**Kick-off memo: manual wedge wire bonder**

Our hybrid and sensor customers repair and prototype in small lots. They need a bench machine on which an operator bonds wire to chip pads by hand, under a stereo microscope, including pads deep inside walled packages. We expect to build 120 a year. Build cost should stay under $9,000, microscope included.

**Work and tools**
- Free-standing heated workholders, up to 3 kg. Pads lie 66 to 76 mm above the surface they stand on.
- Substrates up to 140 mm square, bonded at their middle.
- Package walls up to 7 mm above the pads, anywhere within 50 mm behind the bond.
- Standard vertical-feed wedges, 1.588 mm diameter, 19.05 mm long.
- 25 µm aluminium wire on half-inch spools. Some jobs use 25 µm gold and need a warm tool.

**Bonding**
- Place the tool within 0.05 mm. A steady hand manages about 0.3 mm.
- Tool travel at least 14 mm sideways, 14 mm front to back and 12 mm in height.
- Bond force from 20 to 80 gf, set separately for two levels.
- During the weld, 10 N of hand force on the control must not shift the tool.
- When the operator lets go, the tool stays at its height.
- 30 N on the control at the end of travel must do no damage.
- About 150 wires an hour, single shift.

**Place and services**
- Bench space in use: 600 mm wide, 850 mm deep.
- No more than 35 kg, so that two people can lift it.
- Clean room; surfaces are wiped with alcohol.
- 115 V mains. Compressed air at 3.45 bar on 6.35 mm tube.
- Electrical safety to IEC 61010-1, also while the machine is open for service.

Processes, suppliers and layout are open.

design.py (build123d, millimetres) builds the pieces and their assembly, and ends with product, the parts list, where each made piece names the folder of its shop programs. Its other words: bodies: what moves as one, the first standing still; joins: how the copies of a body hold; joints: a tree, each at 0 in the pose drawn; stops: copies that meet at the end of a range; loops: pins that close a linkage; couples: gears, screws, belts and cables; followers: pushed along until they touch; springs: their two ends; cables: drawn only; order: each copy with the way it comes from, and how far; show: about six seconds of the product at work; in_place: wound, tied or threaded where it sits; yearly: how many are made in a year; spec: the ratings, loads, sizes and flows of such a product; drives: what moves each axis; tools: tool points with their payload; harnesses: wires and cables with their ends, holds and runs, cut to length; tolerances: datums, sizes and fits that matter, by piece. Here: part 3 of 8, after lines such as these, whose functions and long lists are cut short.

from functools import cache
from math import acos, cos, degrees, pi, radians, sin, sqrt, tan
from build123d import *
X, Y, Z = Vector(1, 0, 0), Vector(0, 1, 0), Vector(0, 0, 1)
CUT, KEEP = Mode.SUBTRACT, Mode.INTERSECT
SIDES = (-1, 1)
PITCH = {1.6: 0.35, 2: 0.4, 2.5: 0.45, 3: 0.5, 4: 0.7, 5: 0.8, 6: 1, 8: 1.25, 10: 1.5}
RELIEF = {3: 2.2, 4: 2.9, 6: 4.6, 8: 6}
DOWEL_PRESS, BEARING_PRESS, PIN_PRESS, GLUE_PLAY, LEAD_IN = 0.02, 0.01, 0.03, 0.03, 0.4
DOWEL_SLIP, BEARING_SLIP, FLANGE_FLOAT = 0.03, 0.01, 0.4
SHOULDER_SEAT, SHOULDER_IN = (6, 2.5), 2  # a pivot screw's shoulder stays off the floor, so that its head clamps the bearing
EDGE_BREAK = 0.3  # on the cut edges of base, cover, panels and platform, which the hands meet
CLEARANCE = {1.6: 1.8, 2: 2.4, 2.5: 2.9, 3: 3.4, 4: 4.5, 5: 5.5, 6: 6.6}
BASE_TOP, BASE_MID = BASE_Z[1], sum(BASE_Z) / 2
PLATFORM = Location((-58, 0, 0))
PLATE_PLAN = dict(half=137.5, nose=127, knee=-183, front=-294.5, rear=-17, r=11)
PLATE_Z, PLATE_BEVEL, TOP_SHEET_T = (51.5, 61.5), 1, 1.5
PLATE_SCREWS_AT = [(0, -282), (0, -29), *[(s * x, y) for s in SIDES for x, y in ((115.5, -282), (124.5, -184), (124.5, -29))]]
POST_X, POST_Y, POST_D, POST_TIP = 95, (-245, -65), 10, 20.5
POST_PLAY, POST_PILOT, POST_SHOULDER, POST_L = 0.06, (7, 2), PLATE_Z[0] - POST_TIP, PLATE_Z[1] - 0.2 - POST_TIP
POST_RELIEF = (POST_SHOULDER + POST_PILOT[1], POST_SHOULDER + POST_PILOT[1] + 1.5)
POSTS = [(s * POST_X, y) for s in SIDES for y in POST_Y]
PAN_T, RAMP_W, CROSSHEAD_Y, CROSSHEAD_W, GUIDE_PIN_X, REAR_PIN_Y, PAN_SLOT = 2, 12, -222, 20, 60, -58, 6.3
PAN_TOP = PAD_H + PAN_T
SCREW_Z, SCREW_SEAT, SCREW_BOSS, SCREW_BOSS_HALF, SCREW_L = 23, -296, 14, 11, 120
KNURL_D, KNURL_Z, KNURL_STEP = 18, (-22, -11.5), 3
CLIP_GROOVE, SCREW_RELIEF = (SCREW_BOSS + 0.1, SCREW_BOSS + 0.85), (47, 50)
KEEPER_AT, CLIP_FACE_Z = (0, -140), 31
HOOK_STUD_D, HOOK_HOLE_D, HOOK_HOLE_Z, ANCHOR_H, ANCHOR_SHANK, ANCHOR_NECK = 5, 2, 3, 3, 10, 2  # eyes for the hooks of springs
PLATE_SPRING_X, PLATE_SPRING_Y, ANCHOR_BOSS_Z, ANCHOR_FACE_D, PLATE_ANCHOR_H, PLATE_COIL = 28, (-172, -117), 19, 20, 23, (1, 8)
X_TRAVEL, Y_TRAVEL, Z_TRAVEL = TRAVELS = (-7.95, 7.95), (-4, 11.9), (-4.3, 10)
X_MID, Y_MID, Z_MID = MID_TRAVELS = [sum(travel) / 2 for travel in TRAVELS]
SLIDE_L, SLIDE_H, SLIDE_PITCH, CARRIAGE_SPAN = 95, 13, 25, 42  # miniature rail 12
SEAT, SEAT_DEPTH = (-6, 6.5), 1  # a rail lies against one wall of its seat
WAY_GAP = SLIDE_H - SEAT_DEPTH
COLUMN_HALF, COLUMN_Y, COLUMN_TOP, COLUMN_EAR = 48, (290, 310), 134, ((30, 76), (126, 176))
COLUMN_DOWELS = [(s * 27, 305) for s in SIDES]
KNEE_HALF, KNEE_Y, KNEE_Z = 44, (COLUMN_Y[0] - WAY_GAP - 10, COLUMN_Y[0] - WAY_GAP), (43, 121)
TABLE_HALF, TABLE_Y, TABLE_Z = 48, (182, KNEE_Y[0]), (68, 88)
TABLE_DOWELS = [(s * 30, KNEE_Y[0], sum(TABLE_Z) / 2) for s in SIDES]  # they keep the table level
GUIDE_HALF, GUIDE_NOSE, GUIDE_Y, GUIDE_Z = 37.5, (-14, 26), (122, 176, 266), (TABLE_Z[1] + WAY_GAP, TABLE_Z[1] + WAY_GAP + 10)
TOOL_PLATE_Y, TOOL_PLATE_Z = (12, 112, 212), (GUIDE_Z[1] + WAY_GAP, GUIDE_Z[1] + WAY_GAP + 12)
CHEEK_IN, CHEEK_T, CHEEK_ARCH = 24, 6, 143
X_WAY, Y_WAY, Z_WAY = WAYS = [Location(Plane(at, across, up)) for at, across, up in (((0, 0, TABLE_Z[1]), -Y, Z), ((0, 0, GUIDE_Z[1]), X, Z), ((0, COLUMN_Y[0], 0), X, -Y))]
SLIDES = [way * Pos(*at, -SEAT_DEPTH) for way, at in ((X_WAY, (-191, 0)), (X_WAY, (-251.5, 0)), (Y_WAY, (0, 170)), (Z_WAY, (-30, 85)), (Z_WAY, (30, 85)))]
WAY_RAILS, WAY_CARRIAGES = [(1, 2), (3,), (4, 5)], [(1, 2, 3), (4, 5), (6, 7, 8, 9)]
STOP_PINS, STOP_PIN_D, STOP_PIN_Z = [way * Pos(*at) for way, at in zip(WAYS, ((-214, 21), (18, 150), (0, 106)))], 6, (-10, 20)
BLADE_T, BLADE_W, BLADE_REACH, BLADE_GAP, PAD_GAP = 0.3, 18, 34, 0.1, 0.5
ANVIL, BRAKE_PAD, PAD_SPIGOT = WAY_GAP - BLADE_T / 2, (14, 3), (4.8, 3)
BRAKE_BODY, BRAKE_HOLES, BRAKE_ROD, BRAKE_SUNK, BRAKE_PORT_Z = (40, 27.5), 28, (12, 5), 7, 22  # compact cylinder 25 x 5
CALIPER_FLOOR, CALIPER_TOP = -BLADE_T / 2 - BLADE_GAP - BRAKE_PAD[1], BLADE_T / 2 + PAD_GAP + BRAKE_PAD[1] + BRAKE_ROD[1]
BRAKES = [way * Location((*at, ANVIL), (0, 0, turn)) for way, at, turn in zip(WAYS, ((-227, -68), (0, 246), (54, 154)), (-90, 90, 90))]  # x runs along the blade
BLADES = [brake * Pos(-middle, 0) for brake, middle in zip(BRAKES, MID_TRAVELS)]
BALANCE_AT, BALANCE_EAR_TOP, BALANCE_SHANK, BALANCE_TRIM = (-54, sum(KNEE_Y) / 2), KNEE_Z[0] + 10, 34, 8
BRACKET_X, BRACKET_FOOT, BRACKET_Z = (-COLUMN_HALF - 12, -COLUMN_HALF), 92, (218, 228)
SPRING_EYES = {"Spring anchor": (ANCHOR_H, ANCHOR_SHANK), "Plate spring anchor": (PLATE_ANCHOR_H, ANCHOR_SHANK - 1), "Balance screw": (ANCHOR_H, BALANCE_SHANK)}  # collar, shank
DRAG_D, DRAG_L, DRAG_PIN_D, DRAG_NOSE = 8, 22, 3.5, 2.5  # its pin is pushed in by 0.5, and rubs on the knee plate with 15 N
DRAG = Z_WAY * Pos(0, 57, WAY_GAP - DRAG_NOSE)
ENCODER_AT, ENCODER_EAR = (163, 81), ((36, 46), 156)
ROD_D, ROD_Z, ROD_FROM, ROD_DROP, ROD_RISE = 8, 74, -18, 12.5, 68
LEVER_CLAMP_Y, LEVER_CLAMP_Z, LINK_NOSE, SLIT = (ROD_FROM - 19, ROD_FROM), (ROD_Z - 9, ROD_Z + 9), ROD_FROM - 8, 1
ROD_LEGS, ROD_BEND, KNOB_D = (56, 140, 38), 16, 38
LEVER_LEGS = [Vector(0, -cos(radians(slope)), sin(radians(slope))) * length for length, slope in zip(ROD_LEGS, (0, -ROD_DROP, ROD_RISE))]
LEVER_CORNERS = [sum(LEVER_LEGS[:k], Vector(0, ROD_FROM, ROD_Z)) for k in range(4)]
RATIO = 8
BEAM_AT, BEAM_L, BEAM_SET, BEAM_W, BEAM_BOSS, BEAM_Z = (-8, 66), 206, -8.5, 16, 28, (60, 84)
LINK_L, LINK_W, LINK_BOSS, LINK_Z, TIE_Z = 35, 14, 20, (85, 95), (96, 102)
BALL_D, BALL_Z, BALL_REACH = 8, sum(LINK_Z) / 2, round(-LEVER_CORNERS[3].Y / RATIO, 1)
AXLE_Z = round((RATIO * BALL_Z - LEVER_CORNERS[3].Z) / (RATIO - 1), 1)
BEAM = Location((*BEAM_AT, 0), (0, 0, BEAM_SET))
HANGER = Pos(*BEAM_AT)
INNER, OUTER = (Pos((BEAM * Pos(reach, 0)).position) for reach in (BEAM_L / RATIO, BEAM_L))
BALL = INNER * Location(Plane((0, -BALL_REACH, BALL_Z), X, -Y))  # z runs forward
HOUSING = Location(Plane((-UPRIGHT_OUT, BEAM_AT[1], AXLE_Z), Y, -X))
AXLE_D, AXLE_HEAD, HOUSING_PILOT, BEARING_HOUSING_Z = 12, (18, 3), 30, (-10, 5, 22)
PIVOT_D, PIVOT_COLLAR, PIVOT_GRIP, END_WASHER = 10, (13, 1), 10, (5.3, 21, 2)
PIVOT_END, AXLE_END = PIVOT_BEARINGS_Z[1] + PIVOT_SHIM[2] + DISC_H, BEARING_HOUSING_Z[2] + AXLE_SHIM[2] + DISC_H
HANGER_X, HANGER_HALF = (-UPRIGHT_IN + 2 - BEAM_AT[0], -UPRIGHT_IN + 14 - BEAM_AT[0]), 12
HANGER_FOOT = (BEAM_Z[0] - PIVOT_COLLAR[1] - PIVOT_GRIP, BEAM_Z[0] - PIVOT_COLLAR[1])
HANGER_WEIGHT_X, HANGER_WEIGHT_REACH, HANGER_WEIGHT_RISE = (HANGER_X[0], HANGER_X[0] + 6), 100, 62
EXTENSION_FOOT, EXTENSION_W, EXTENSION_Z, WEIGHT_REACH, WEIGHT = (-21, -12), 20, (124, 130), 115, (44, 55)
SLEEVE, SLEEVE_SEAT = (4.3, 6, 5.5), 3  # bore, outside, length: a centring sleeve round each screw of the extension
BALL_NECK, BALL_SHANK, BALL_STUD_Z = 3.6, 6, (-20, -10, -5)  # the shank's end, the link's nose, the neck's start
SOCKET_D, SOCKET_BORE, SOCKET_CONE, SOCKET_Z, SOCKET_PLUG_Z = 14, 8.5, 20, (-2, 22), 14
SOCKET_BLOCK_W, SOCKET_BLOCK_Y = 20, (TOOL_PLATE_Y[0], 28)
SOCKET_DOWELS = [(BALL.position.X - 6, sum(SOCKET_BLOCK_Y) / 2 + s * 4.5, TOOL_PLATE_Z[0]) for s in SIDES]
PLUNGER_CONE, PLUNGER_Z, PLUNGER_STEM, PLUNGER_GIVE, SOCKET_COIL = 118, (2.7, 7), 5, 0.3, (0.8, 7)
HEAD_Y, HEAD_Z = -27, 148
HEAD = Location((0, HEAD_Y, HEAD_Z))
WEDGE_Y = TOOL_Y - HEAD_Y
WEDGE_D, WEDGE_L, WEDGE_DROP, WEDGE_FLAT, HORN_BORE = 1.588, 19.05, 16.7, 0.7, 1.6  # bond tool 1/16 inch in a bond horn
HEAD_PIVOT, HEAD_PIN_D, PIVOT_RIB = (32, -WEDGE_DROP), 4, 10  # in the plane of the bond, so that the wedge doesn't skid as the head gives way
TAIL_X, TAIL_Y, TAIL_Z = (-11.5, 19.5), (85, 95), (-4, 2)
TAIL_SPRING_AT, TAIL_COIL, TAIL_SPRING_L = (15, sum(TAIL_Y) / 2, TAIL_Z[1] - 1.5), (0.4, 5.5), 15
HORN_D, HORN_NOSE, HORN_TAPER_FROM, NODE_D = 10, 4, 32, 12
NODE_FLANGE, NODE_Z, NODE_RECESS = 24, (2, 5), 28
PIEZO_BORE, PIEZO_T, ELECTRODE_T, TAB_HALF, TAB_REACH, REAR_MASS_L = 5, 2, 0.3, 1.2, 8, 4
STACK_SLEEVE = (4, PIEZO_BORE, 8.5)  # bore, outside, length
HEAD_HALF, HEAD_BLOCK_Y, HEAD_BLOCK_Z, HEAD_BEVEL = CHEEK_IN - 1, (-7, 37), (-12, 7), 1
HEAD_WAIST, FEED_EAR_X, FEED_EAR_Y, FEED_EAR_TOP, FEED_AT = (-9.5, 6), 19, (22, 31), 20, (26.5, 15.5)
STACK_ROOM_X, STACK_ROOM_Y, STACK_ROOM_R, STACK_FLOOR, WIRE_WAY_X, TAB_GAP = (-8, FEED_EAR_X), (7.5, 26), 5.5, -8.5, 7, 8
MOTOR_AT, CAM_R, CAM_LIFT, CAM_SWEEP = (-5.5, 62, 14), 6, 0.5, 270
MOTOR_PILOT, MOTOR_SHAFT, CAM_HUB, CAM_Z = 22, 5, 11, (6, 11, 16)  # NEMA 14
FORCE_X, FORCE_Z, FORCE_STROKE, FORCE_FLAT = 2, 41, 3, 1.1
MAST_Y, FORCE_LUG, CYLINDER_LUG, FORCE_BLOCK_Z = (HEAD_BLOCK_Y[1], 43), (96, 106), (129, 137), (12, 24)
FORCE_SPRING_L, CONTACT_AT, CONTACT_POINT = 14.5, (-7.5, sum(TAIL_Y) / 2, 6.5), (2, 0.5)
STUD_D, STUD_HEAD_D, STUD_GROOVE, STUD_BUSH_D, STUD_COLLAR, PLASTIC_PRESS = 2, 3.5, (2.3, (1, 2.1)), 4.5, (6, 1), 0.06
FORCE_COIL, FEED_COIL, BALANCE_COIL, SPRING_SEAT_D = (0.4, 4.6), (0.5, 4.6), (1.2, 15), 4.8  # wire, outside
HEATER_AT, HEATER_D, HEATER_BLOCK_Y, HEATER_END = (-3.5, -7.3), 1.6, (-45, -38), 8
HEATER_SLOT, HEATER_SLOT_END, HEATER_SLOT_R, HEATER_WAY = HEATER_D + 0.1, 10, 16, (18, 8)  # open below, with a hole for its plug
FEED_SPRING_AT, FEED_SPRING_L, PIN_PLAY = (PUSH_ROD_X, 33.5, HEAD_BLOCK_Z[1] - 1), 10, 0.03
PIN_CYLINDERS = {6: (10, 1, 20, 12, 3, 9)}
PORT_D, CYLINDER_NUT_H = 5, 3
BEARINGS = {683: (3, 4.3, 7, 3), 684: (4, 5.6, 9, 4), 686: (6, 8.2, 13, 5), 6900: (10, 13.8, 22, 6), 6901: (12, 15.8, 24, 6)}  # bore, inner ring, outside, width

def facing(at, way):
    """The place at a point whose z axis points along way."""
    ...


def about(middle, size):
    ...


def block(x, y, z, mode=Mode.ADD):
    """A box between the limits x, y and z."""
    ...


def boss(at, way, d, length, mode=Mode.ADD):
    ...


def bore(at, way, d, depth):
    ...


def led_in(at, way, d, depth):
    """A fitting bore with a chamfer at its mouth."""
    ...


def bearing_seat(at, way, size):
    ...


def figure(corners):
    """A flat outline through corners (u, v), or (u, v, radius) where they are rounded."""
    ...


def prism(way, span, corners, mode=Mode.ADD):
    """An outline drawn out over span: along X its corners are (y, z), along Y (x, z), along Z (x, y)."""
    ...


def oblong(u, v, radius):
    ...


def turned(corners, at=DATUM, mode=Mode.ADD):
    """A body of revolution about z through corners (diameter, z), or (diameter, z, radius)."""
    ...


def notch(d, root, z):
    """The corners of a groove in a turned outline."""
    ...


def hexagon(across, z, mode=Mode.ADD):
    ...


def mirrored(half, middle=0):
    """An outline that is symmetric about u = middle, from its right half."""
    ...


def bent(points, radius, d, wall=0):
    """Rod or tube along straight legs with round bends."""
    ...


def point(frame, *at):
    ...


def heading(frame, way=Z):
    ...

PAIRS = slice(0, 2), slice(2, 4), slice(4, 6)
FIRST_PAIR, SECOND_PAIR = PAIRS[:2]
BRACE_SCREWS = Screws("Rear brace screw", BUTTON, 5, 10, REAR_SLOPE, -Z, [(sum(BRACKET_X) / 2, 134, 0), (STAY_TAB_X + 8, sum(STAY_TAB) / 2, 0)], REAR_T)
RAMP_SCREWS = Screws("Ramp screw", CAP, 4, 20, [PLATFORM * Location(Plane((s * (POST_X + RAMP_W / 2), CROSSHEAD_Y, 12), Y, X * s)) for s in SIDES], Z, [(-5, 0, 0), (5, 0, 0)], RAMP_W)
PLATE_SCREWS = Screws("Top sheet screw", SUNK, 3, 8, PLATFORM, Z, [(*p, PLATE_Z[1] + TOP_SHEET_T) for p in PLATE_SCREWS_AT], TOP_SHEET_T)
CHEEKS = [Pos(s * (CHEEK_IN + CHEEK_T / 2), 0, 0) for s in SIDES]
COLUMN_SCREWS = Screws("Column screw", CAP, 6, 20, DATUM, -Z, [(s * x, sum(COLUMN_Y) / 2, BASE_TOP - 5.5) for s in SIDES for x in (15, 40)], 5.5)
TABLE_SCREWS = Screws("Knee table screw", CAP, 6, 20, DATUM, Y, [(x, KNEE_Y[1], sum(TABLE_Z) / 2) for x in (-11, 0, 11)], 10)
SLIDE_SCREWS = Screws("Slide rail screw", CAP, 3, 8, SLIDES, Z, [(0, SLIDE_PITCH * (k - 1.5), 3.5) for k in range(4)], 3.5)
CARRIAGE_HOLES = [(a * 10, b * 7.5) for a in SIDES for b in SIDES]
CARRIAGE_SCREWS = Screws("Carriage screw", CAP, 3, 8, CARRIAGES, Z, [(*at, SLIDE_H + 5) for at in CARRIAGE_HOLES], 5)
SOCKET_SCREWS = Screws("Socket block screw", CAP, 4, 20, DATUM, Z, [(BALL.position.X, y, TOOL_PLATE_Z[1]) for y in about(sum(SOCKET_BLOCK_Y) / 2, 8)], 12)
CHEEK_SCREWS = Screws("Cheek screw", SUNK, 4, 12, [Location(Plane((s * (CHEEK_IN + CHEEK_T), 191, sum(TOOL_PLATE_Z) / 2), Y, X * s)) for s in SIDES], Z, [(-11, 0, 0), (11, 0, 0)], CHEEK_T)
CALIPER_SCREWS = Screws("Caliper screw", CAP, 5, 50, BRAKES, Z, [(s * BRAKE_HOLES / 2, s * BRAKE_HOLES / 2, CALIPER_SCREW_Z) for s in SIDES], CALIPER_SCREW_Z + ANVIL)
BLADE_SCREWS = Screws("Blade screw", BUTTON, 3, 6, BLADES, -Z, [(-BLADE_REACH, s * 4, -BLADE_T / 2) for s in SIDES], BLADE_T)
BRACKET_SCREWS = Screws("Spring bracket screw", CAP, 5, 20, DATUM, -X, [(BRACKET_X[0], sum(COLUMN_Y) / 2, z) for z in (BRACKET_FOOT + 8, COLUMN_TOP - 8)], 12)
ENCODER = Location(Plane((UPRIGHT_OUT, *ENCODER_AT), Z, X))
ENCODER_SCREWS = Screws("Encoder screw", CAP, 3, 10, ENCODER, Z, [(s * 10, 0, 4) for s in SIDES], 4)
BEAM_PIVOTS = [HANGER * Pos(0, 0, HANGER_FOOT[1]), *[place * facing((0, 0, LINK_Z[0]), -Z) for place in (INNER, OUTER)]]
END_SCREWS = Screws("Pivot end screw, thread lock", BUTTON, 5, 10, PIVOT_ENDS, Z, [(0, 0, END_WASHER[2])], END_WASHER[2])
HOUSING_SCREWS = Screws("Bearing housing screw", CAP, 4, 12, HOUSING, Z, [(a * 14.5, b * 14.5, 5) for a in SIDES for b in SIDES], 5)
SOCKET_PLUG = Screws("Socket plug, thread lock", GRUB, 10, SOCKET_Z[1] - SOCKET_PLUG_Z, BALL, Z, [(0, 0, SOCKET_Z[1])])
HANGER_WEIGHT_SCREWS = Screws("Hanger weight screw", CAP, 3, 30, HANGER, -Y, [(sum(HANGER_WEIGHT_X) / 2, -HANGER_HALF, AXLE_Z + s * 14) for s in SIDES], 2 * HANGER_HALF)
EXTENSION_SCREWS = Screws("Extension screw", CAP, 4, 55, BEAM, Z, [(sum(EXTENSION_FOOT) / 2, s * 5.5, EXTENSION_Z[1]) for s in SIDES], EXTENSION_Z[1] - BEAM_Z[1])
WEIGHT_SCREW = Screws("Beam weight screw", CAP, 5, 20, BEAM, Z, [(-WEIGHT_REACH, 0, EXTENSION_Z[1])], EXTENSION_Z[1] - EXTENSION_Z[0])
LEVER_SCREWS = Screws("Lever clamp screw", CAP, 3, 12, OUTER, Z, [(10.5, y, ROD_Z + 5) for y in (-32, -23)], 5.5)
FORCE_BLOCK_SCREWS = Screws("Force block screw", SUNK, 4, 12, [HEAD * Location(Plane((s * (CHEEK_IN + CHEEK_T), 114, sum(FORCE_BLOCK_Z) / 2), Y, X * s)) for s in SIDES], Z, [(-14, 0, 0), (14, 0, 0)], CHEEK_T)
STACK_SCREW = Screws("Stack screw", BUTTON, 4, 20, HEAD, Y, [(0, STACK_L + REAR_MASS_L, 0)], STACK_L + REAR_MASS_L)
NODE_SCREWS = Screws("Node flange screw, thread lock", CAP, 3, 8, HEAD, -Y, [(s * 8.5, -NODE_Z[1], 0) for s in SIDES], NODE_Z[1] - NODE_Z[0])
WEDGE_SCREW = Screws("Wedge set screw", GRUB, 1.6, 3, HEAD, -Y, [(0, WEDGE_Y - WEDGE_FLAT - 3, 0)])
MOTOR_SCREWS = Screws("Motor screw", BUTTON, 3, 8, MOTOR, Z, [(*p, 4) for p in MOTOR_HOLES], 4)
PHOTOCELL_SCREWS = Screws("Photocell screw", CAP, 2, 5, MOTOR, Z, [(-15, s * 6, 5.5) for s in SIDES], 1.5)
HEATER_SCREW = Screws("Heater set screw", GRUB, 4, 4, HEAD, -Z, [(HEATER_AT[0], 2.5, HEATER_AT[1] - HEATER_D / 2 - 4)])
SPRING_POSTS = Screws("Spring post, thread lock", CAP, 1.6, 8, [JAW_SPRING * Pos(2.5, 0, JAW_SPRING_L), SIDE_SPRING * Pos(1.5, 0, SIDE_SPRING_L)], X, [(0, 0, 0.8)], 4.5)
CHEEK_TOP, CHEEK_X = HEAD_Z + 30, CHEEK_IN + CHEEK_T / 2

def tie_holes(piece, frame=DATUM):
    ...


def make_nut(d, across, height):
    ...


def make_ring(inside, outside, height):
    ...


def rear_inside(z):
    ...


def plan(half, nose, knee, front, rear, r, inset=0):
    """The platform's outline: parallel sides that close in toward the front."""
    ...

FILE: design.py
def make_ramp_crosshead():
    half = POST_X - RAMP_W / 2
    with BuildPart() as crosshead:
        prism(Y, about(0, CROSSHEAD_W), mirrored([(half, PAN_TOP + 1), (half, 18), (12, 18, 5.5), (12, 31)]))
        bore((0, -CROSSHEAD_W / 2, SCREW_Z), Y, 8, CROSSHEAD_W)
        for s in SIDES:
            bore((s * GUIDE_PIN_X, 0, PAN_TOP), Z, 6 - DOWEL_PRESS, 14)
        RAMP_SCREWS.tap(PLATFORM * Pos(0, CROSSHEAD_Y))
    return crosshead.part


def make_height_screw():
    """Knurled knob and M8 screw in one; z = 0 is the shoulder that bears on the platform."""
    (end, neck), journal = KNURL_Z, 7.95
    with BuildPart() as screw:
        turned([(0, end), (KNURL_D - 3, end), (KNURL_D - 1, end + 1), (KNURL_D - 1, end + KNURL_STEP - 0.5), (KNURL_D, end + KNURL_STEP),
                (KNURL_D, neck - 0.5), (KNURL_D - 1, neck), (14.5, neck), (14.5, 0), (journal, 0), *notch(journal, 6, CLIP_GROOVE),
                (journal, SCREW_RELIEF[0]), (RELIEF[8], SCREW_RELIEF[0]), (RELIEF[8], SCREW_RELIEF[1]), (8, SCREW_RELIEF[1]), (8, SCREW_L - 1), (6, SCREW_L), (0, SCREW_L)])
    return screw.part


def make_e_clip():
    with BuildPart() as clip:
        turned([(6, 0), (12, 0), (12, 0.7), (6, 0.7)])
        block((0, 6), (-2.6, 2.6), (0, 0.7), CUT)
    return clip.part


@cache
def make_lift_post():
    d, pilot, (step, neck) = POST_D - POST_PLAY, POST_PILOT[0] - 0.01, POST_RELIEF
    with BuildPart() as post:
        turned([(0, d / 2), (d, d / 2), (d, POST_SHOULDER), (pilot, POST_SHOULDER), (pilot, step), (RELIEF[6], step), (RELIEF[6], neck), (6, neck), (6, POST_L - 0.7), (RELIEF[6], POST_L), (0, POST_L)])
        with Locations((0, 0, d / 2)):
            Sphere(d / 2)
    return post.part


def make_work_plate():
    thick = PLATE_Z[1] - PLATE_Z[0]
    with BuildPart() as plate:
        prism(Z, PLATE_Z, plan(**PLATE_PLAN))
        chamfer(plate.edges().group_by(Axis.Z)[-1], PLATE_BEVEL)
        chamfer(plate.edges().group_by(Axis.Z)[0], EDGE_BREAK)
        for at in POSTS:
            bore((*at, PLATE_Z[0]), Z, 6, thick)
            bore((*at, PLATE_Z[0]), Z, POST_PILOT[0], POST_PILOT[1] + 0.5)
        bore((PLATE_SPRING_X, PLATE_SPRING_Y[1], PLATE_Z[0]), Z, 4, thick)
        bore((*KEEPER_AT, PLATE_Z[0]), Z, 5, thick)
        PLATE_SCREWS.tap(PLATFORM, through=thick)
        PLATE_SCREWS.clear(PLATFORM * Pos(0, 0, 0.2))
    return plate.part


def top_sheet_blank():
    with BuildPart() as sheet:
        prism(Z, (0, TOP_SHEET_T), plan(**PLATE_PLAN, inset=2))
        PLATE_SCREWS.clear(PLATFORM * Pos(0, 0, PLATE_Z[1]))
        for at in PLATE_SCREWS_AT:
            bore((*at, 0), Z, 4.7, TOP_SHEET_T)
    return sheet.part


def make_top_sheet():
    with BuildPart() as sheet:
        add(top_sheet_blank())
        chamfer(sheet.faces().sort_by(Axis.Z)[-1].outer_wire().edges(), EDGE_BREAK)
    return sheet.part


# ==== Stage: three straight ball ways, each with its stop pin and its air brake

def fours(numbers):
    """The screws of those rails or carriages."""
    return slice(4 * numbers[0] - 4, 4 * numbers[-1])


def fixed_side(axis, thick, through=0, seat=3 * SLIDE_L):
    """What the piece has that carries a way: the rails' seats, the stop pin and the brake."""
    for k in WAY_RAILS[axis]:
        extrude(SLIDES[k - 1] * figure(oblong(SEAT, about(0, seat), 5.5)), SEAT_DEPTH, dir=heading(WAYS[axis]), mode=CUT)
    bore(STOP_PINS[axis].position, -heading(WAYS[axis]), STOP_PIN_D - DOWEL_PRESS, thick)
    SLIDE_SCREWS.tap(through=through, which=fours(WAY_RAILS[axis]))
    CALIPER_SCREWS.tap(through=through, which=PAIRS[axis])


def sliding_side(axis, thick):
    """What the piece has that slides on a way: its carriages, the slot for the stop pin and the brake's blade."""
    (back, forth), play = TRAVELS[axis], 1
    with BuildSketch(Plane(STOP_PINS[axis] * Pos(0, -MID_TRAVELS[axis], WAY_GAP)), mode=Mode.PRIVATE) as flat:
        SlotOverall(forth - back + STOP_PIN_D, STOP_PIN_D + play, rotation=90)
    extrude(flat.sketch, thick, dir=heading(WAYS[axis]), mode=CUT)
    CARRIAGE_SCREWS.clear(sunk=thick, which=fours(WAY_CARRIAGES[axis]))
    BLADE_SCREWS.tap(through=thick, which=PAIRS[axis])


def make_column():
    half, ((left, right), (under, top)), thick = COLUMN_HALF, COLUMN_EAR, COLUMN_Y[1] - COLUMN_Y[0]
    with BuildPart() as column:
        prism(Y, COLUMN_Y, [(-half, BASE_TOP), (half, BASE_TOP), (half, under, 8), (right, under, 4), (right, top, 2), (left, top, 2), (left, COLUMN_TOP, 8), (-half, COLUMN_TOP)])
        prism(Y, COLUMN_Y, oblong(about(0, 38), TABLE_Z, 7), CUT)  # for the screws of the knee table
        fixed_side(2, thick)
        bore(point(DRAG, 0, 0, DRAG_NOSE - WAY_GAP), Y, DRAG_D, thick)
        for at in COLUMN_DOWELS:
            bore((*at, BASE_TOP), Z, 4 - DOWEL_PRESS, 9)
        COLUMN_SCREWS.tap()
        BRACKET_SCREWS.tap()
    return column.part


def make_knee_plate():
    """Its lower ear takes the balance spring, its upper one the brake's blade."""
    half, (low, top), left, right = KNEE_HALF, KNEE_Z, BALANCE_AT[0] - 6, BRAKES[2].position.X + BLADE_W / 2
    with BuildPart() as plate:
        prism(Y, KNEE_Y, [(left, low, 2), (half, low, 3), (half, top - 16, 5.5), (right, top - 16, 2), (right, top, 2), (-half, top, 3), (-half, BALANCE_EAR_TOP, 5.5), (left, BALANCE_EAR_TOP, 1)])
        sliding_side(2, KNEE_Y[1] - KNEE_Y[0])
        bore((*BALANCE_AT, low), Z, 4, BALANCE_EAR_TOP - low)
        TABLE_SCREWS.clear()
        for at in TABLE_DOWELS:
            bore(at, Y, 4 + DOWEL_SLIP, KNEE_Y[1] - KNEE_Y[0])
    return plate.part


def make_knee_table():
    """Its wing carries the x brake, its finger the encoder's scale."""
    half, (front, rear), ((inner, outer), tip), brake = TABLE_HALF, TABLE_Y, ENCODER_EAR, BRAKES[0].position
    left, (near, far) = brake.X - BRAKE_BODY[0] / 2, about(brake.Y, BRAKE_BODY[0])
    with BuildPart() as table:
        prism(Z, TABLE_Z, [(-half, front, 2), (inner, front, 7), (inner, tip, 2), (outer, tip, 2), (outer, front - 4, 7), (half, front + 2), (half, rear - 9), (KNEE_HALF, rear), (-KNEE_HALF, rear),
                           (-half, rear - 9), (-half, far, 7), (left, far, 2), (left, near, 2), (-half, near, 7)])
        prism(Z, TABLE_Z, oblong((-34, 10), (204, 238), 8), CUT)
        fixed_side(0, TABLE_Z[1] - TABLE_Z[0])
        TABLE_SCREWS.tap()
        for at in TABLE_DOWELS:
            bore(at, -Y, 4 - DOWEL_PRESS, 11)
    return table.part


def make_guide_plate():
    half, (left, right), (tip, front, rear), thick = GUIDE_HALF, GUIDE_NOSE, GUIDE_Y, GUIDE_Z[1] - GUIDE_Z[0]
    with BuildPart() as plate:
        prism(Z, GUIDE_Z, [(left, tip, 3), (-left, tip, 3), (right, tip + 18, 6), (right, front, 6), (half, front, 2), (half, rear, 3), (-half, rear, 3), (-half, front, 3), (left, front, 6)])
        sliding_side(0, thick)
        fixed_side(1, thick, through=thick, seat=SLIDE_L + 12)
    return plate.part


def rail_section(play):
    return mirrored([(6 + play, 0), (6 + play, 3.6), (5 + play, 4.6), (5 + play, 5.4), (6 + play, 6.4), (6 + play, 8 + play)])


@cache
def make_slide_rail():
    with BuildPart() as rail:
        prism(Y, about(0, SLIDE_L), rail_section(0))
        SLIDE_SCREWS.clear(SLIDES[0], sunk=5, which=fours([1]))
    return rail.part


@cache
def make_slide_carriage():
    with BuildPart() as carriage:
        block(about(0, 27), about(0, 21.7), (3, SLIDE_H))
        block(about(0, 26), about(0, 34.7), (3, SLIDE_H - 0.5))
        prism(Y, about(0, 36), rail_section(0.05), CUT)
        for at in CARRIAGE_HOLES:
            bore((*at, SLIDE_H), -Z, 3, 3.5)
    return carriage.part


def make_tool_plate():
    """Its nose reaches over the beam to the ball joint."""
    half, (tip, front, rear) = CHEEK_IN, TOOL_PLATE_Y
    with BuildPart() as plate:
        prism(Z, TOOL_PLATE_Z, [(0, tip, 3), (half, tip), (half, rear), (-half, rear), (-half, front, 3), (0, front, 8)])
        sliding_side(1, TOOL_PLATE_Z[1] - TOOL_PLATE_Z[0])
        SOCKET_SCREWS.clear()
        for at in SOCKET_DOWELS:
            bore(at, Z, 3 - DOWEL_PRESS, TOOL_PLATE_Z[1] - TOOL_PLATE_Z[0])
        CHEEK_SCREWS.tap()
    return plate.part


def make_socket_block():
    ball, (front, rear) = BALL.position, SOCKET_BLOCK_Y
    with BuildPart() as holder:
        prism(Y, SOCKET_BLOCK_Y, mirrored([(SOCKET_BLOCK_W / 2, ball.Z - SOCKET_BLOCK_W / 2, 6), (SOCKET_BLOCK_W / 2, TOOL_PLATE_Z[0])], ball.X))
        led_in((ball.X, front, ball.Z), Y, SOCKET_D, rear - front)
        SOCKET_SCREWS.tap()
        for at in SOCKET_DOWELS:
            bore(at, -Z, 3 + DOWEL_SLIP, 8)
    return holder.part

def cheek(side):
    """A gooseneck from the tool plate, over the manipulator, to the head's pivot. Its screws lie behind the uprights, so that the head lifts out with it."""
    pivot, (low, _), (_, front, rear) = point(HEAD, 0, *HEAD_PIVOT), TOOL_PLATE_Z, TOOL_PLATE_Y
    (nose, throat), chin = about(pivot.Y, 14), pivot.Z - 7
    place, pair = CHEEKS[side > 0], SECOND_PAIR if side > 0 else FIRST_PAIR
    with BuildPart() as plate:
        prism(X, about(0, CHEEK_T), [(nose, chin, 5), (throat, chin, 5), (throat + 13, CHEEK_ARCH, 8), (front - 2, CHEEK_ARCH, 8), (front + 13, low, 4), (rear, low), (rear, CHEEK_ARCH - 5, 5),
                                     (145, CHEEK_TOP, 20), (50, CHEEK_TOP, 20), (nose, HEAD_Z + 3, 10)])
        bearing_seat((-side * CHEEK_T / 2, pivot.Y, pivot.Z), side * X, 684)
        bore((-side * CHEEK_T / 2, pivot.Y, pivot.Z), side * X, 7.5, CHEEK_T)
        CHEEK_SCREWS.clear(place, which=pair)
        FORCE_BLOCK_SCREWS.clear(place, which=pair)
        tie_holes("Left cheek" if side < 0 else "Right cheek", place)
    return plate.part


def make_left_cheek():
    return cheek(-1)


def make_right_cheek():
    return cheek(1)


@cache
def make_brake_caliper():
    """A channel under the cylinder; the blade runs through it between the rod's pad and a fixed one."""
    side, floor = about(0, BRAKE_BODY[0]), CALIPER_FLOOR
    with BuildPart() as caliper:
        prism(Z, (-ANVIL, CALIPER_TOP), oblong(side, side, 3))
        block(side, about(0, BLADE_W + 1), (floor, CALIPER_TOP), CUT)
        bore((0, 0, floor), -Z, PAD_SPIGOT[0] + 0.1, ANVIL)
        CALIPER_SCREWS.clear(BRAKES[0], which=FIRST_PAIR)
    return caliper.part


@cache
def make_brake_pad():
    (d, height), (spigot, length) = BRAKE_PAD, PAD_SPIGOT
    with BuildPart() as pad:
        turned([(0, 0), (d, 0), (d, height), (spigot, height), (spigot, height + length), (0, height + length)])
    return pad.part


@cache
def make_brake_blade():
    """So thin that it floats onto the fixed pad with 3 N at most, and doesn't move the wedge."""
    with BuildPart() as leaf:
        prism(Z, about(0, BLADE_T), oblong((-BLADE_REACH - 5, 16), about(0, BLADE_W), 2))
        BLADE_SCREWS.clear(BLADES[0], which=FIRST_PAIR)
    return leaf.part


@cache
def make_brake_cylinder():
    width, length = BRAKE_BODY
    with BuildPart() as body:
        prism(Z, (0, length), oblong(about(0, width), about(0, width), 3))
        bore((0, 0, 0), Z, BRAKE_ROD[0] + 0.1, 14)
        bore((width / 2, 0, BRAKE_PORT_Z), -X, PORT_D, 5)
        for at in [(a * BRAKE_HOLES / 2, b * BRAKE_HOLES / 2, length) for a in SIDES for b in SIDES]:
            bore(at, -Z, CLEARANCE[5], length)
            bore(at, -Z, 9, BRAKE_SUNK)
    return body.part


@cache
def make_brake_cylinder_rod():
    d, reach = BRAKE_ROD
    with BuildPart() as piston:
        boss((0, 0, -reach), Z, d, reach + 14)
        bore((0, 0, -reach), Z, 5, 12)
    return piston.part


def make_drag_plunger():
    with BuildPart() as body:
        turned([(0, -DRAG_L), (DRAG_D - 1.6, -DRAG_L), (DRAG_D, 0.8 - DRAG_L), (DRAG_D, -0.8), (DRAG_D - 1.6, 0), (DRAG_PIN_D + 0.1, 0), (DRAG_PIN_D + 0.1, -6), (0, -6)])
        hexagon(2.5, (-DRAG_L, 2.5 - DRAG_L), CUT)
    return body.part


def make_drag_pin():
    with BuildPart() as pin:
        turned([(0, -3), (DRAG_PIN_D, -3), (DRAG_PIN_D, DRAG_NOSE, 1), (0, DRAG_NOSE)])
    return pin.part


@cache
def make_cylinder_body(size):
    """A single-acting pin cylinder: z = 0 is its nose, the port lies in its far end."""
    d, _, length, across, rod, _ = PIN_CYLINDERS[size]
    with BuildPart() as body:
        boss((0, 0, 0), Z, d, length)
        hexagon(across, (length - 3, length))
        bore((0, 0, length), -Z, PORT_D, 5)
        bore((0, 0, 0), Z, rod + 0.1, 10)
    return body.part


def make_cylinder_nut(size):
    d, _, _, across, *_ = PIN_CYLINDERS[size]
    return make_nut(d, across + 2, CYLINDER_NUT_H)


@cache
def make_cylinder_rod(size):
    *_, rod, reach = PIN_CYLINDERS[size]
    with BuildPart() as piston:
        boss((0, 0, -reach), Z, rod, reach + 10)
    return piston.part


def spring_eye(collar, shank):
    """An M4 stud with a collar and a cross hole for a spring's hook; z = 0 is the collar's face."""
    tip, neck, end = 2 * HOOK_HOLE_Z, -collar - ANCHOR_NECK, -collar - shank
    with BuildPart() as eye:
        turned([(0, tip), (HOOK_STUD_D, tip), (HOOK_STUD_D, 0), (8, 0), (8, -collar), (RELIEF[4], -collar), (RELIEF[4], neck), (4, neck), (4, end + 0.5), (3, end), (0, end)])
        bore((-HOOK_STUD_D / 2, 0, HOOK_HOLE_Z), X, HOOK_HOLE_D, HOOK_STUD_D)
    return eye.part


@cache
def make_spring_anchor():
    return spring_eye(*SPRING_EYES["Spring anchor"])


def make_plate_spring_anchor():
    return spring_eye(*SPRING_EYES["Plate spring anchor"])


def make_balance_screw():
    return spring_eye(*SPRING_EYES["Balance screw"])


def make_spring_bracket():
    """A mast on the column's side: the balance spring hangs from its nose, and its back braces the rear panel."""
    (front, rear), (under, top), nose, pad = COLUMN_Y, BRACKET_Z, BALANCE_AT[1] - 8, BRACKET_Z[0] - 18
    with BuildPart() as bracket:
        prism(X, BRACKET_X, [(front, BRACKET_FOOT), (rear, BRACKET_FOOT), (rear_inside(pad), pad), (rear_inside(top), top), (nose, top, 2), (nose, under, 2), (front, under, 6)])
        bore((*BALANCE_AT, under), Z, CLEARANCE[4], top - under)
        BRACKET_SCREWS.clear()
        BRACE_SCREWS.tap(which=slice(0, 1))
    return bracket.part


def make_encoder_head():
    with BuildPart() as head:
        prism(Z, (0, 4), oblong((-14, 14), (-7, 7), 2))
        block((-6, 6), (-7, 7), (4, 10))
        boss((0, 0, 0), -Z, 10, 10.5)
        ENCODER_SCREWS.clear(ENCODER)
    return head.part


def make_encoder_scale():
    with BuildPart() as scale_strip:
        block((0, 0.3), (-4, 4), TABLE_Z)
    return scale_strip.part


# ==== Manipulator: a pantograph that hangs on a level axle

def make_hanger():
    (back, face), (low, step), top, end = HANGER_X, HANGER_FOOT, AXLE_Z + 19, LINK_BOSS / 2
    with BuildPart() as hanger:
        prism(Y, about(0, 2 * HANGER_HALF), [(back, low), (end, low), (end, step), (face, step), (face, top), (back, top)])
        bore((0, 0, low), Z, PIVOT_D, PIVOT_GRIP)
        bore((face, 0, AXLE_Z), -X, AXLE_HEAD[0] + 0.5, AXLE_HEAD[1])
        led_in((face - AXLE_HEAD[1], 0, AXLE_Z), -X, AXLE_D, face - back)
        HANGER_WEIGHT_SCREWS.clear(HANGER)
    return hanger.part


def make_hanger_axle():
    """Pressed into the hanger; z = 0 is the seat of the bearing housing."""
    (head, height), tight, journal, face = AXLE_HEAD, AXLE_D + PIN_PRESS, AXLE_D - 0.01, BEARING_HOUSING_Z[0] - 2
    end, step, spigot = face - HANGER_X[1] + HANGER_X[0], BEARING_HOUSING_Z[2] - 0.5, PIVOT_D - 0.03
    with BuildPart() as shaft:
        turned([(0, end), (head, end), (head, end + height), (tight, end + height), (tight, face - 1), (journal, face), (journal, step - 0.4), (journal - 0.8, step),
                (spigot, step), (spigot, AXLE_END - 0.2), (spigot - 0.4, AXLE_END), (0, AXLE_END)])
        END_SCREWS.tap(HOUSING, which=slice(3, 4))
    return shaft.part


def make_bearing_housing():
    (low, flange, top), pilot = BEARING_HOUSING_Z, HOUSING_PILOT - 0.03
    with BuildPart() as housing:
        turned([(21, low), (pilot - 1, low), (pilot, low + 0.5), (pilot, 0), (49, 0), (49, flange), (31, flange), (31, top), (21, top)])
        bearing_seat((0, 0, low), Z, 6901)
        bearing_seat((0, 0, top), -Z, 6901)
        HOUSING_SCREWS.clear(HOUSING)
    return housing.part


def make_hanger_weight():
    front, rear, top = HANGER_HALF, HANGER_WEIGHT_REACH, AXLE_Z + HANGER_WEIGHT_RISE
    with BuildPart() as weight:
        prism(X, HANGER_WEIGHT_X, [(front, AXLE_Z - 19), (rear - 30, AXLE_Z - 19, 5), (rear, AXLE_Z - 4, 5), (rear, AXLE_Z + 40, 5), (rear - 13, top, 5), (front + 20, top, 5),
                                   (front + 20, AXLE_Z + 19, 6), (front, AXLE_Z + 19)])
        HANGER_WEIGHT_SCREWS.tap(HANGER)
    return weight.part


def sleeve_seats(way):
    for at, _ in EXTENSION_SCREWS.seats(BEAM, FIRST_PAIR):
        bore((at.X, at.Y, BEAM_Z[1]), way, SLEEVE[1] + DOWEL_SLIP, SLEEVE_SEAT)


def make_beam():
    half, wide, heel, inner, length = BEAM_W / 2, BEAM_BOSS / 2, EXTENSION_FOOT[0] - 1, BEAM_L / RATIO, BEAM_L
    side = [(heel, wide, 5), (inner + wide - 4, wide, 10), (inner + 2 * wide - 4, half, 10), (length - wide - 2, half, 10), (length - 6, wide, 10), (length + wide, wide, wide - 0.5)]
    with BuildPart() as beam:
        prism(Z, BEAM_Z, [(x, -y, r) for x, y, r in side] + side[::-1])
        for x in (0, inner, length):
            bore((x, 0, BEAM_Z[0]), Z, BEARINGS[6900][2] - 3, BEAM_Z[1] - BEAM_Z[0])
            for z, way in zip(BEAM_Z, (Z, -Z)):
                bearing_seat((x, 0, z), way, 6900)
        EXTENSION_SCREWS.tap(BEAM)
        sleeve_seats(-Z)
    return beam.part


@cache
def make_pivot_pin():
    """Pressed into a link or the hanger up to z = 0. Two bearings slide onto it, and a disc spring at its end preloads them."""
    (collar, height), tight, journal, grip = PIVOT_COLLAR, PIVOT_D + PIN_PRESS, PIVOT_D - 0.01, PIVOT_GRIP
    with BuildPart() as pin:
        turned([(0, -grip), (tight - 0.8, -grip), (tight, 1 - grip), (tight, 0), (collar, 0), (collar, height), (journal, height), (journal, PIVOT_END - 0.3), (journal - 0.6, PIVOT_END), (0, PIVOT_END)])
        END_SCREWS.tap(BEAM_PIVOTS[0], which=slice(0, 1))
    return pin.part


@cache
def make_pivot_end_washer():
    return make_ring(*END_WASHER)


def make_beam_extension():
    (left, right), (under, top), foot, end = EXTENSION_FOOT, EXTENSION_Z, BEAM_Z[1], -WEIGHT_REACH - 10
    with BuildPart() as extension:
        prism(Y, about(0, EXTENSION_W), [(right, foot), (right, top), (end, top), (end, under), (left, under, 6.5), (left, foot)])
        EXTENSION_SCREWS.clear(BEAM)
        sleeve_seats(Z)
        WEIGHT_SCREW.clear(BEAM)
    return extension.part


def make_beam_weight():
    d, length = WEIGHT
    with BuildPart() as weight:
        turned([(0, 0), (d - 2, 0), (d, -1), (d, 1 - length), (d - 2, -length), (0, -length)])
        WEIGHT_SCREW.tap(BEAM * Pos(-WEIGHT_REACH, 0, EXTENSION_Z[0]))
    return weight.part


def link_side():
    """The right side of a link, from its boss to its tail"""
    half, wide = LINK_W / 2, LINK_BOSS / 2
    return [(wide, -6, 8), (wide, 6, 8), (half - 2, 15, 8), (half, LINK_L + half, half - 1)]


def link_pivots():
    led_in((0, 0, LINK_Z[0]), Z, PIVOT_D, PIVOT_GRIP)
    bore((0, LINK_L, LINK_Z[0]), Z, 5, PIVOT_GRIP)
    bore((0, LINK_L, LINK_Z[1]), -Z, *SHOULDER_SEAT)


def make_inner_link():
    end, nose, _ = (-BALL_REACH - z for z in BALL_STUD_Z)
    with BuildPart() as inner:
        prism(Z, LINK_Z, mirrored([(5.5, nose), *link_side()]))
        link_pivots()
        bore((0, nose, BALL_Z), Y, BALL_SHANK, end - nose)
    return inner.part


def make_outer_link():
    """Its front end is the slit block that clamps the lever."""
    half, right, (front, back), (low, top), tail = LINK_W / 2, 15, LEVER_CLAMP_Y, LEVER_CLAMP_Z, LINK_L + LINK_W / 2
    with BuildPart() as outer:
        prism(Z, (low, LINK_Z[1]), [(-half, back + 3, 8), (-half, front), (right, front, 1), (right, back, 1), (half, back), (half, back + 3, 8), *mirrored(link_side())])
        block((-right, right), (back, tail), (low, LINK_Z[0]), CUT)
        prism(Z, (top, LINK_Z[1]), [(-half, front), (right, front), (right, back), (half, back), (half, LINK_NOSE, 3), (-half, LINK_NOSE)], CUT)
        for z, rise, end in ((low, 3, back), (top, -3, LINK_NOSE)):
            prism(Y, (front, end), [(-half, z), (3 - half, z), (-half, z + rise)], CUT)
        link_pivots()
        led_in((0, front, ROD_Z), Y, ROD_D, back - front)
        block((0, right), LEVER_CLAMP_Y, about(ROD_Z, SLIT), CUT)
        LEVER_SCREWS.clear(OUTER, sunk=4)
        LEVER_SCREWS.tap(OUTER, through=9)
    return outer.part


def make_tie_bar():
    length = BEAM_L - BEAM_L / RATIO
    with BuildPart() as bar:
        with BuildSketch(Plane.XY.offset(TIE_Z[0])) as outline:
            with Locations((length / 2, 0)):
                Rectangle(length, 10)
            with Locations((0, 0), (length, 0)):
                Circle(9)
            fillet(outline.vertices().filter_by(lambda v: abs(abs(v.Y) - 5) < 0.01), 6)
        extrude(amount=TIE_Z[1] - TIE_Z[0])
        for x in (0, length):
            bearing_seat((x, 0, TIE_Z[0]), Z, 686)
            bore((x, 0, TIE_Z[0]), Z, 11.5, 6)
    return bar.part


def make_ball_stud():
    (end, nose, neck), shank = BALL_STUD_Z, BALL_SHANK - GLUE_PLAY
    with BuildPart() as stud:
        turned([(0, end), (shank - 0.6, end), (shank, end + 0.3), (shank, nose), (BALL_NECK, neck), (BALL_NECK, 0), (0, 0)])
        Sphere(BALL_D / 2)
    return stud.part


def make_ball_socket():
    """The ball lies in the cone of its lip, with no play; z = 0 is the ball's centre."""
    (lip, end), tight, slope, waist = SOCKET_Z, SOCKET_D + PIN_PRESS, 2 * tan(radians(SOCKET_CONE)), BALL_D / cos(radians(SOCKET_CONE))
    with BuildPart() as socket:
        turned([(waist + slope * lip, lip), (tight - 1, lip), (tight, lip + 1.5), (tight, end), (SOCKET_BORE, end), (SOCKET_BORE, (SOCKET_BORE - waist) / slope)])
        bore((0, 0, end), -Z, SOCKET_PLUG.d, SOCKET_PLUG.length + 2 * PITCH[SOCKET_PLUG.d])
    return socket.part


def make_socket_plunger():
    """Its cone presses the ball into the socket's lip; under a hard push its stem lands on the plug."""
    (face, back), d, end, half = PLUNGER_Z, SOCKET_BORE - 0.06, SOCKET_PLUG_Z - PLUNGER_GIVE, radians(PLUNGER_CONE / 2)
    apex = BALL_D / 2 / sin(half)
    with BuildPart() as plunger:
        turned([(0, apex), (2 * (apex - face) * tan(half), face), (d - 2 * LEAD_IN, face), (d, face + LEAD_IN), (d, back), (PLUNGER_STEM, back), (PLUNGER_STEM, end), (0, end)])
    return plunger.part


LEVER_TIP = facing(LEVER_CORNERS[3], LEVER_LEGS[2])


def make_lever_rod():
    with BuildPart() as rod:
        bent(LEVER_CORNERS, ROD_BEND, ROD_D)
    return rod.part


def make_ball_knob():
    with BuildPart() as knob:
        Sphere(KNOB_D / 2)
        bore((0, 0, 1.5 - KNOB_D / 2), -Z, KNOB_D, 2)
        bore((0, 0, 0), -Z, ROD_D, KNOB_D / 2)
    return knob.part


# ==== Bond head

def stack_room(rear):
    """The corners of the pocket for the piezo stack, with the way that its wires take to the rear"""
    (left, right), (front, back), r = STACK_ROOM_X, STACK_ROOM_Y, STACK_ROOM_R
    return [(left, front, r), (right, front, r), (right, rear), (WIRE_WAY_X, rear), (WIRE_WAY_X, back), (left, back, r)]


def make_head_body():
    (front, rear), (low, top), (left, right), (mast, back), tongue = HEAD_BLOCK_Y, HEAD_BLOCK_Z, HEAD_WAIST, MAST_Y, TAIL_Y[1]
    slot_x, roof = about(HEATER_AT[0], HEATER_SLOT), HEATER_AT[1] + HEATER_D / 2
    with BuildPart() as body:
        block(about(0, 2 * HEAD_HALF), HEAD_BLOCK_Y, HEAD_BLOCK_Z)
        chamfer(body.edges().filter_by(Axis.Z).group_by(Axis.Y)[0], HEAD_BEVEL)
        block(about(0, 2 * HEAD_HALF), about(HEAD_PIVOT[0], PIVOT_RIB), (HEAD_PIVOT[1] - PIVOT_RIB / 2, low))
        prism(X, HEAD_WAIST, [(mast, low), (back, low), (back + 12, TAIL_Z[0], 8), (tongue, TAIL_Z[0]), (tongue, TAIL_Z[1]), (81, TAIL_Z[1], 3.5), (81, 33, 2), (back, 33, 3.5),
                              (back, FORCE_Z + 4), (mast, FORCE_Z + 4)])  # mast for the force spring, and motor plate
        block((MOTOR_AT[0], right), (back, tongue), (low, FORCE_Z), CUT)
        block(TAIL_X, TAIL_Y, TAIL_Z)
        bore((*CONTACT_AT[:2], TAIL_Z[0]), Z, STUD_BUSH_D, TAIL_Z[1] - TAIL_Z[0])
        bore(TAIL_SPRING_AT, Z, TAIL_COIL[1] + 0.3, TAIL_SPRING_L)
        prism(Z, (STACK_FLOOR, top), stack_room(rear), CUT)
        for s in SIDES:
            block((s * FEED_EAR_X, s * HEAD_HALF), FEED_EAR_Y, (top, FEED_EAR_TOP))  # ears for the clamp arm
        for at in (FEED_AT, HEAD_PIVOT):  # one bore for each pair of pins
            bore((-HEAD_HALF, *at), X, HEAD_PIN_D - DOWEL_PRESS, 2 * HEAD_HALF)
        prism(Y, (front, -NODE_Z[0]), oblong(about(0, NODE_RECESS), (-NODE_D / 2, 2 * top), 3.5), CUT)  # its floor keys the horn's flange
        bore((0, front, 0), Y, NODE_D, STACK_ROOM_Y[0] + 3 - front)
        block(about(0, TAB_GAP), (front, STACK_ROOM_Y[0] + 3), (0, top), CUT)  # lets the electrodes' tabs pass
        bore(FEED_SPRING_AT, Z, SPRING_SEAT_D, FEED_SPRING_L)
        bore((FORCE_X, back, FORCE_Z), -Y, SPRING_SEAT_D, 1.5)
        bore(MOTOR_AT, -X, MOTOR_PILOT, MOTOR_AT[0] - left)
        block(slot_x, (front, HEATER_SLOT_END), (low, roof), CUT)
        bore((slot_x[0], HEATER_SLOT_END, roof - HEATER_SLOT_R), X, 2 * HEATER_SLOT_R, HEATER_SLOT)
        bore((HEATER_AT[0], HEATER_WAY[0], low), Z, HEATER_WAY[1] - 0.5, STACK_FLOOR - low)
        NODE_SCREWS.tap(HEAD)
        HEATER_SCREW.tap(HEAD, through=10)
        SPRING_POSTS.tap(HEAD, which=slice(1, 2))
        MOTOR_SCREWS.clear(HEAD)
        PHOTOCELL_SCREWS.tap(HEAD, through=4)
    return body.part


HORN = HEAD * Location(Plane.XZ)  # z runs forward from the stack, y is up


def horn_blank():
    nose, pilot, (seat, face) = -WEDGE_Y + 3.5, NODE_D - 0.03, NODE_Z
    with BuildPart() as blank:
        turned([(0, 0), (pilot - 0.6, 0), (pilot, 0.3), (pilot, seat), (NODE_FLANGE, seat), (NODE_FLANGE, face), (HORN_D, face), (HORN_D, HORN_TAPER_FROM), (HORN_NOSE, nose - 7),
                (HORN_NOSE, nose - 0.3), (HORN_NOSE - 0.6, nose), (0, nose)])
        STACK_SCREW.tap(HORN)
    return blank.part


def make_horn():
    """A pilot centres it, two screws draw its flange against the head, and the flange's flat keeps the wedge upright."""
    with BuildPart() as horn:
        add(horn_blank())
        for s in SIDES:
            block(about(0, NODE_FLANGE), (s * NODE_D / 2, s * NODE_FLANGE), NODE_Z, CUT)
        bore((0, -HORN_NOSE, -WEDGE_Y), Y, HORN_BORE, 2 * HORN_NOSE)
        bore((0, 0, -WEDGE_Y + 3.5), -Z, WEDGE_SCREW.d, 3.4)
        NODE_SCREWS.clear(HORN)
    return horn.part


@cache
def make_electrode():
    with BuildPart() as electrode:
        boss((0, 0, 0), Z, HORN_D, ELECTRODE_T)
        block((-TAB_HALF, TAB_HALF), (0, TAB_REACH), (0, ELECTRODE_T))  # solder tab
        bore((0, 0, 0), Z, PIEZO_BORE, ELECTRODE_T)
    return electrode.part


def make_stack_sleeve():
    """Centres the rings, and keeps the live electrodes off the screw."""
    return make_ring(*STACK_SLEEVE)


def make_rear_mass():
    return make_ring(CLEARANCE[4], HORN_D, REAR_MASS_L)


def make_wedge():
    """Hollow for the wire; z = 0 is its tip."""
    with BuildPart() as wedge:
        turned([(0.2, 0), (0.4, 0), (WEDGE_D, 4.5), (WEDGE_D, WEDGE_L), (0.8, WEDGE_L), (0.2, WEDGE_L - 1)])
        block((-1, 1), (-1, -WEDGE_FLAT), (0, WEDGE_L), CUT)
    return wedge.part


def make_tool_heater():
    """A coil of two and a half turns round the wedge, with its hot leg."""
    (x, z), coil_z = HEATER_AT, -5.5
    with BuildPart() as heater:
        bent([(x, HEATER_BLOCK_Y[0] + 2.5, z), (x, -50, z), (-1.2, WEDGE_Y + 1, coil_z + 1.25)], 20, HEATER_D)
        boss((0, WEDGE_Y, coil_z), Z, 3.8, 2.5)
        bore((0, WEDGE_Y, coil_z), Z, 2.4, 2.5)
    return heater.part


def make_heater_block():
    """The ceramic terminal block between the hot leg and the cold stem."""
    x, z = HEATER_AT
    with BuildPart() as insulator:
        prism(X, about(x, 4), oblong(HEATER_BLOCK_Y, (z - 5, z + 1.5), 1.2))
        for y, way in zip(HEATER_BLOCK_Y, (Y, -Y)):
            bore((x, y, z), way, HEATER_D, 2.5)
    return insulator.part


def make_heater_stem():
    with BuildPart() as stem:
        boss((HEATER_AT[0], HEATER_END, HEATER_AT[1]), -Y, HEATER_D, HEATER_END - HEATER_BLOCK_Y[1] + 2.5)
    return stem.part
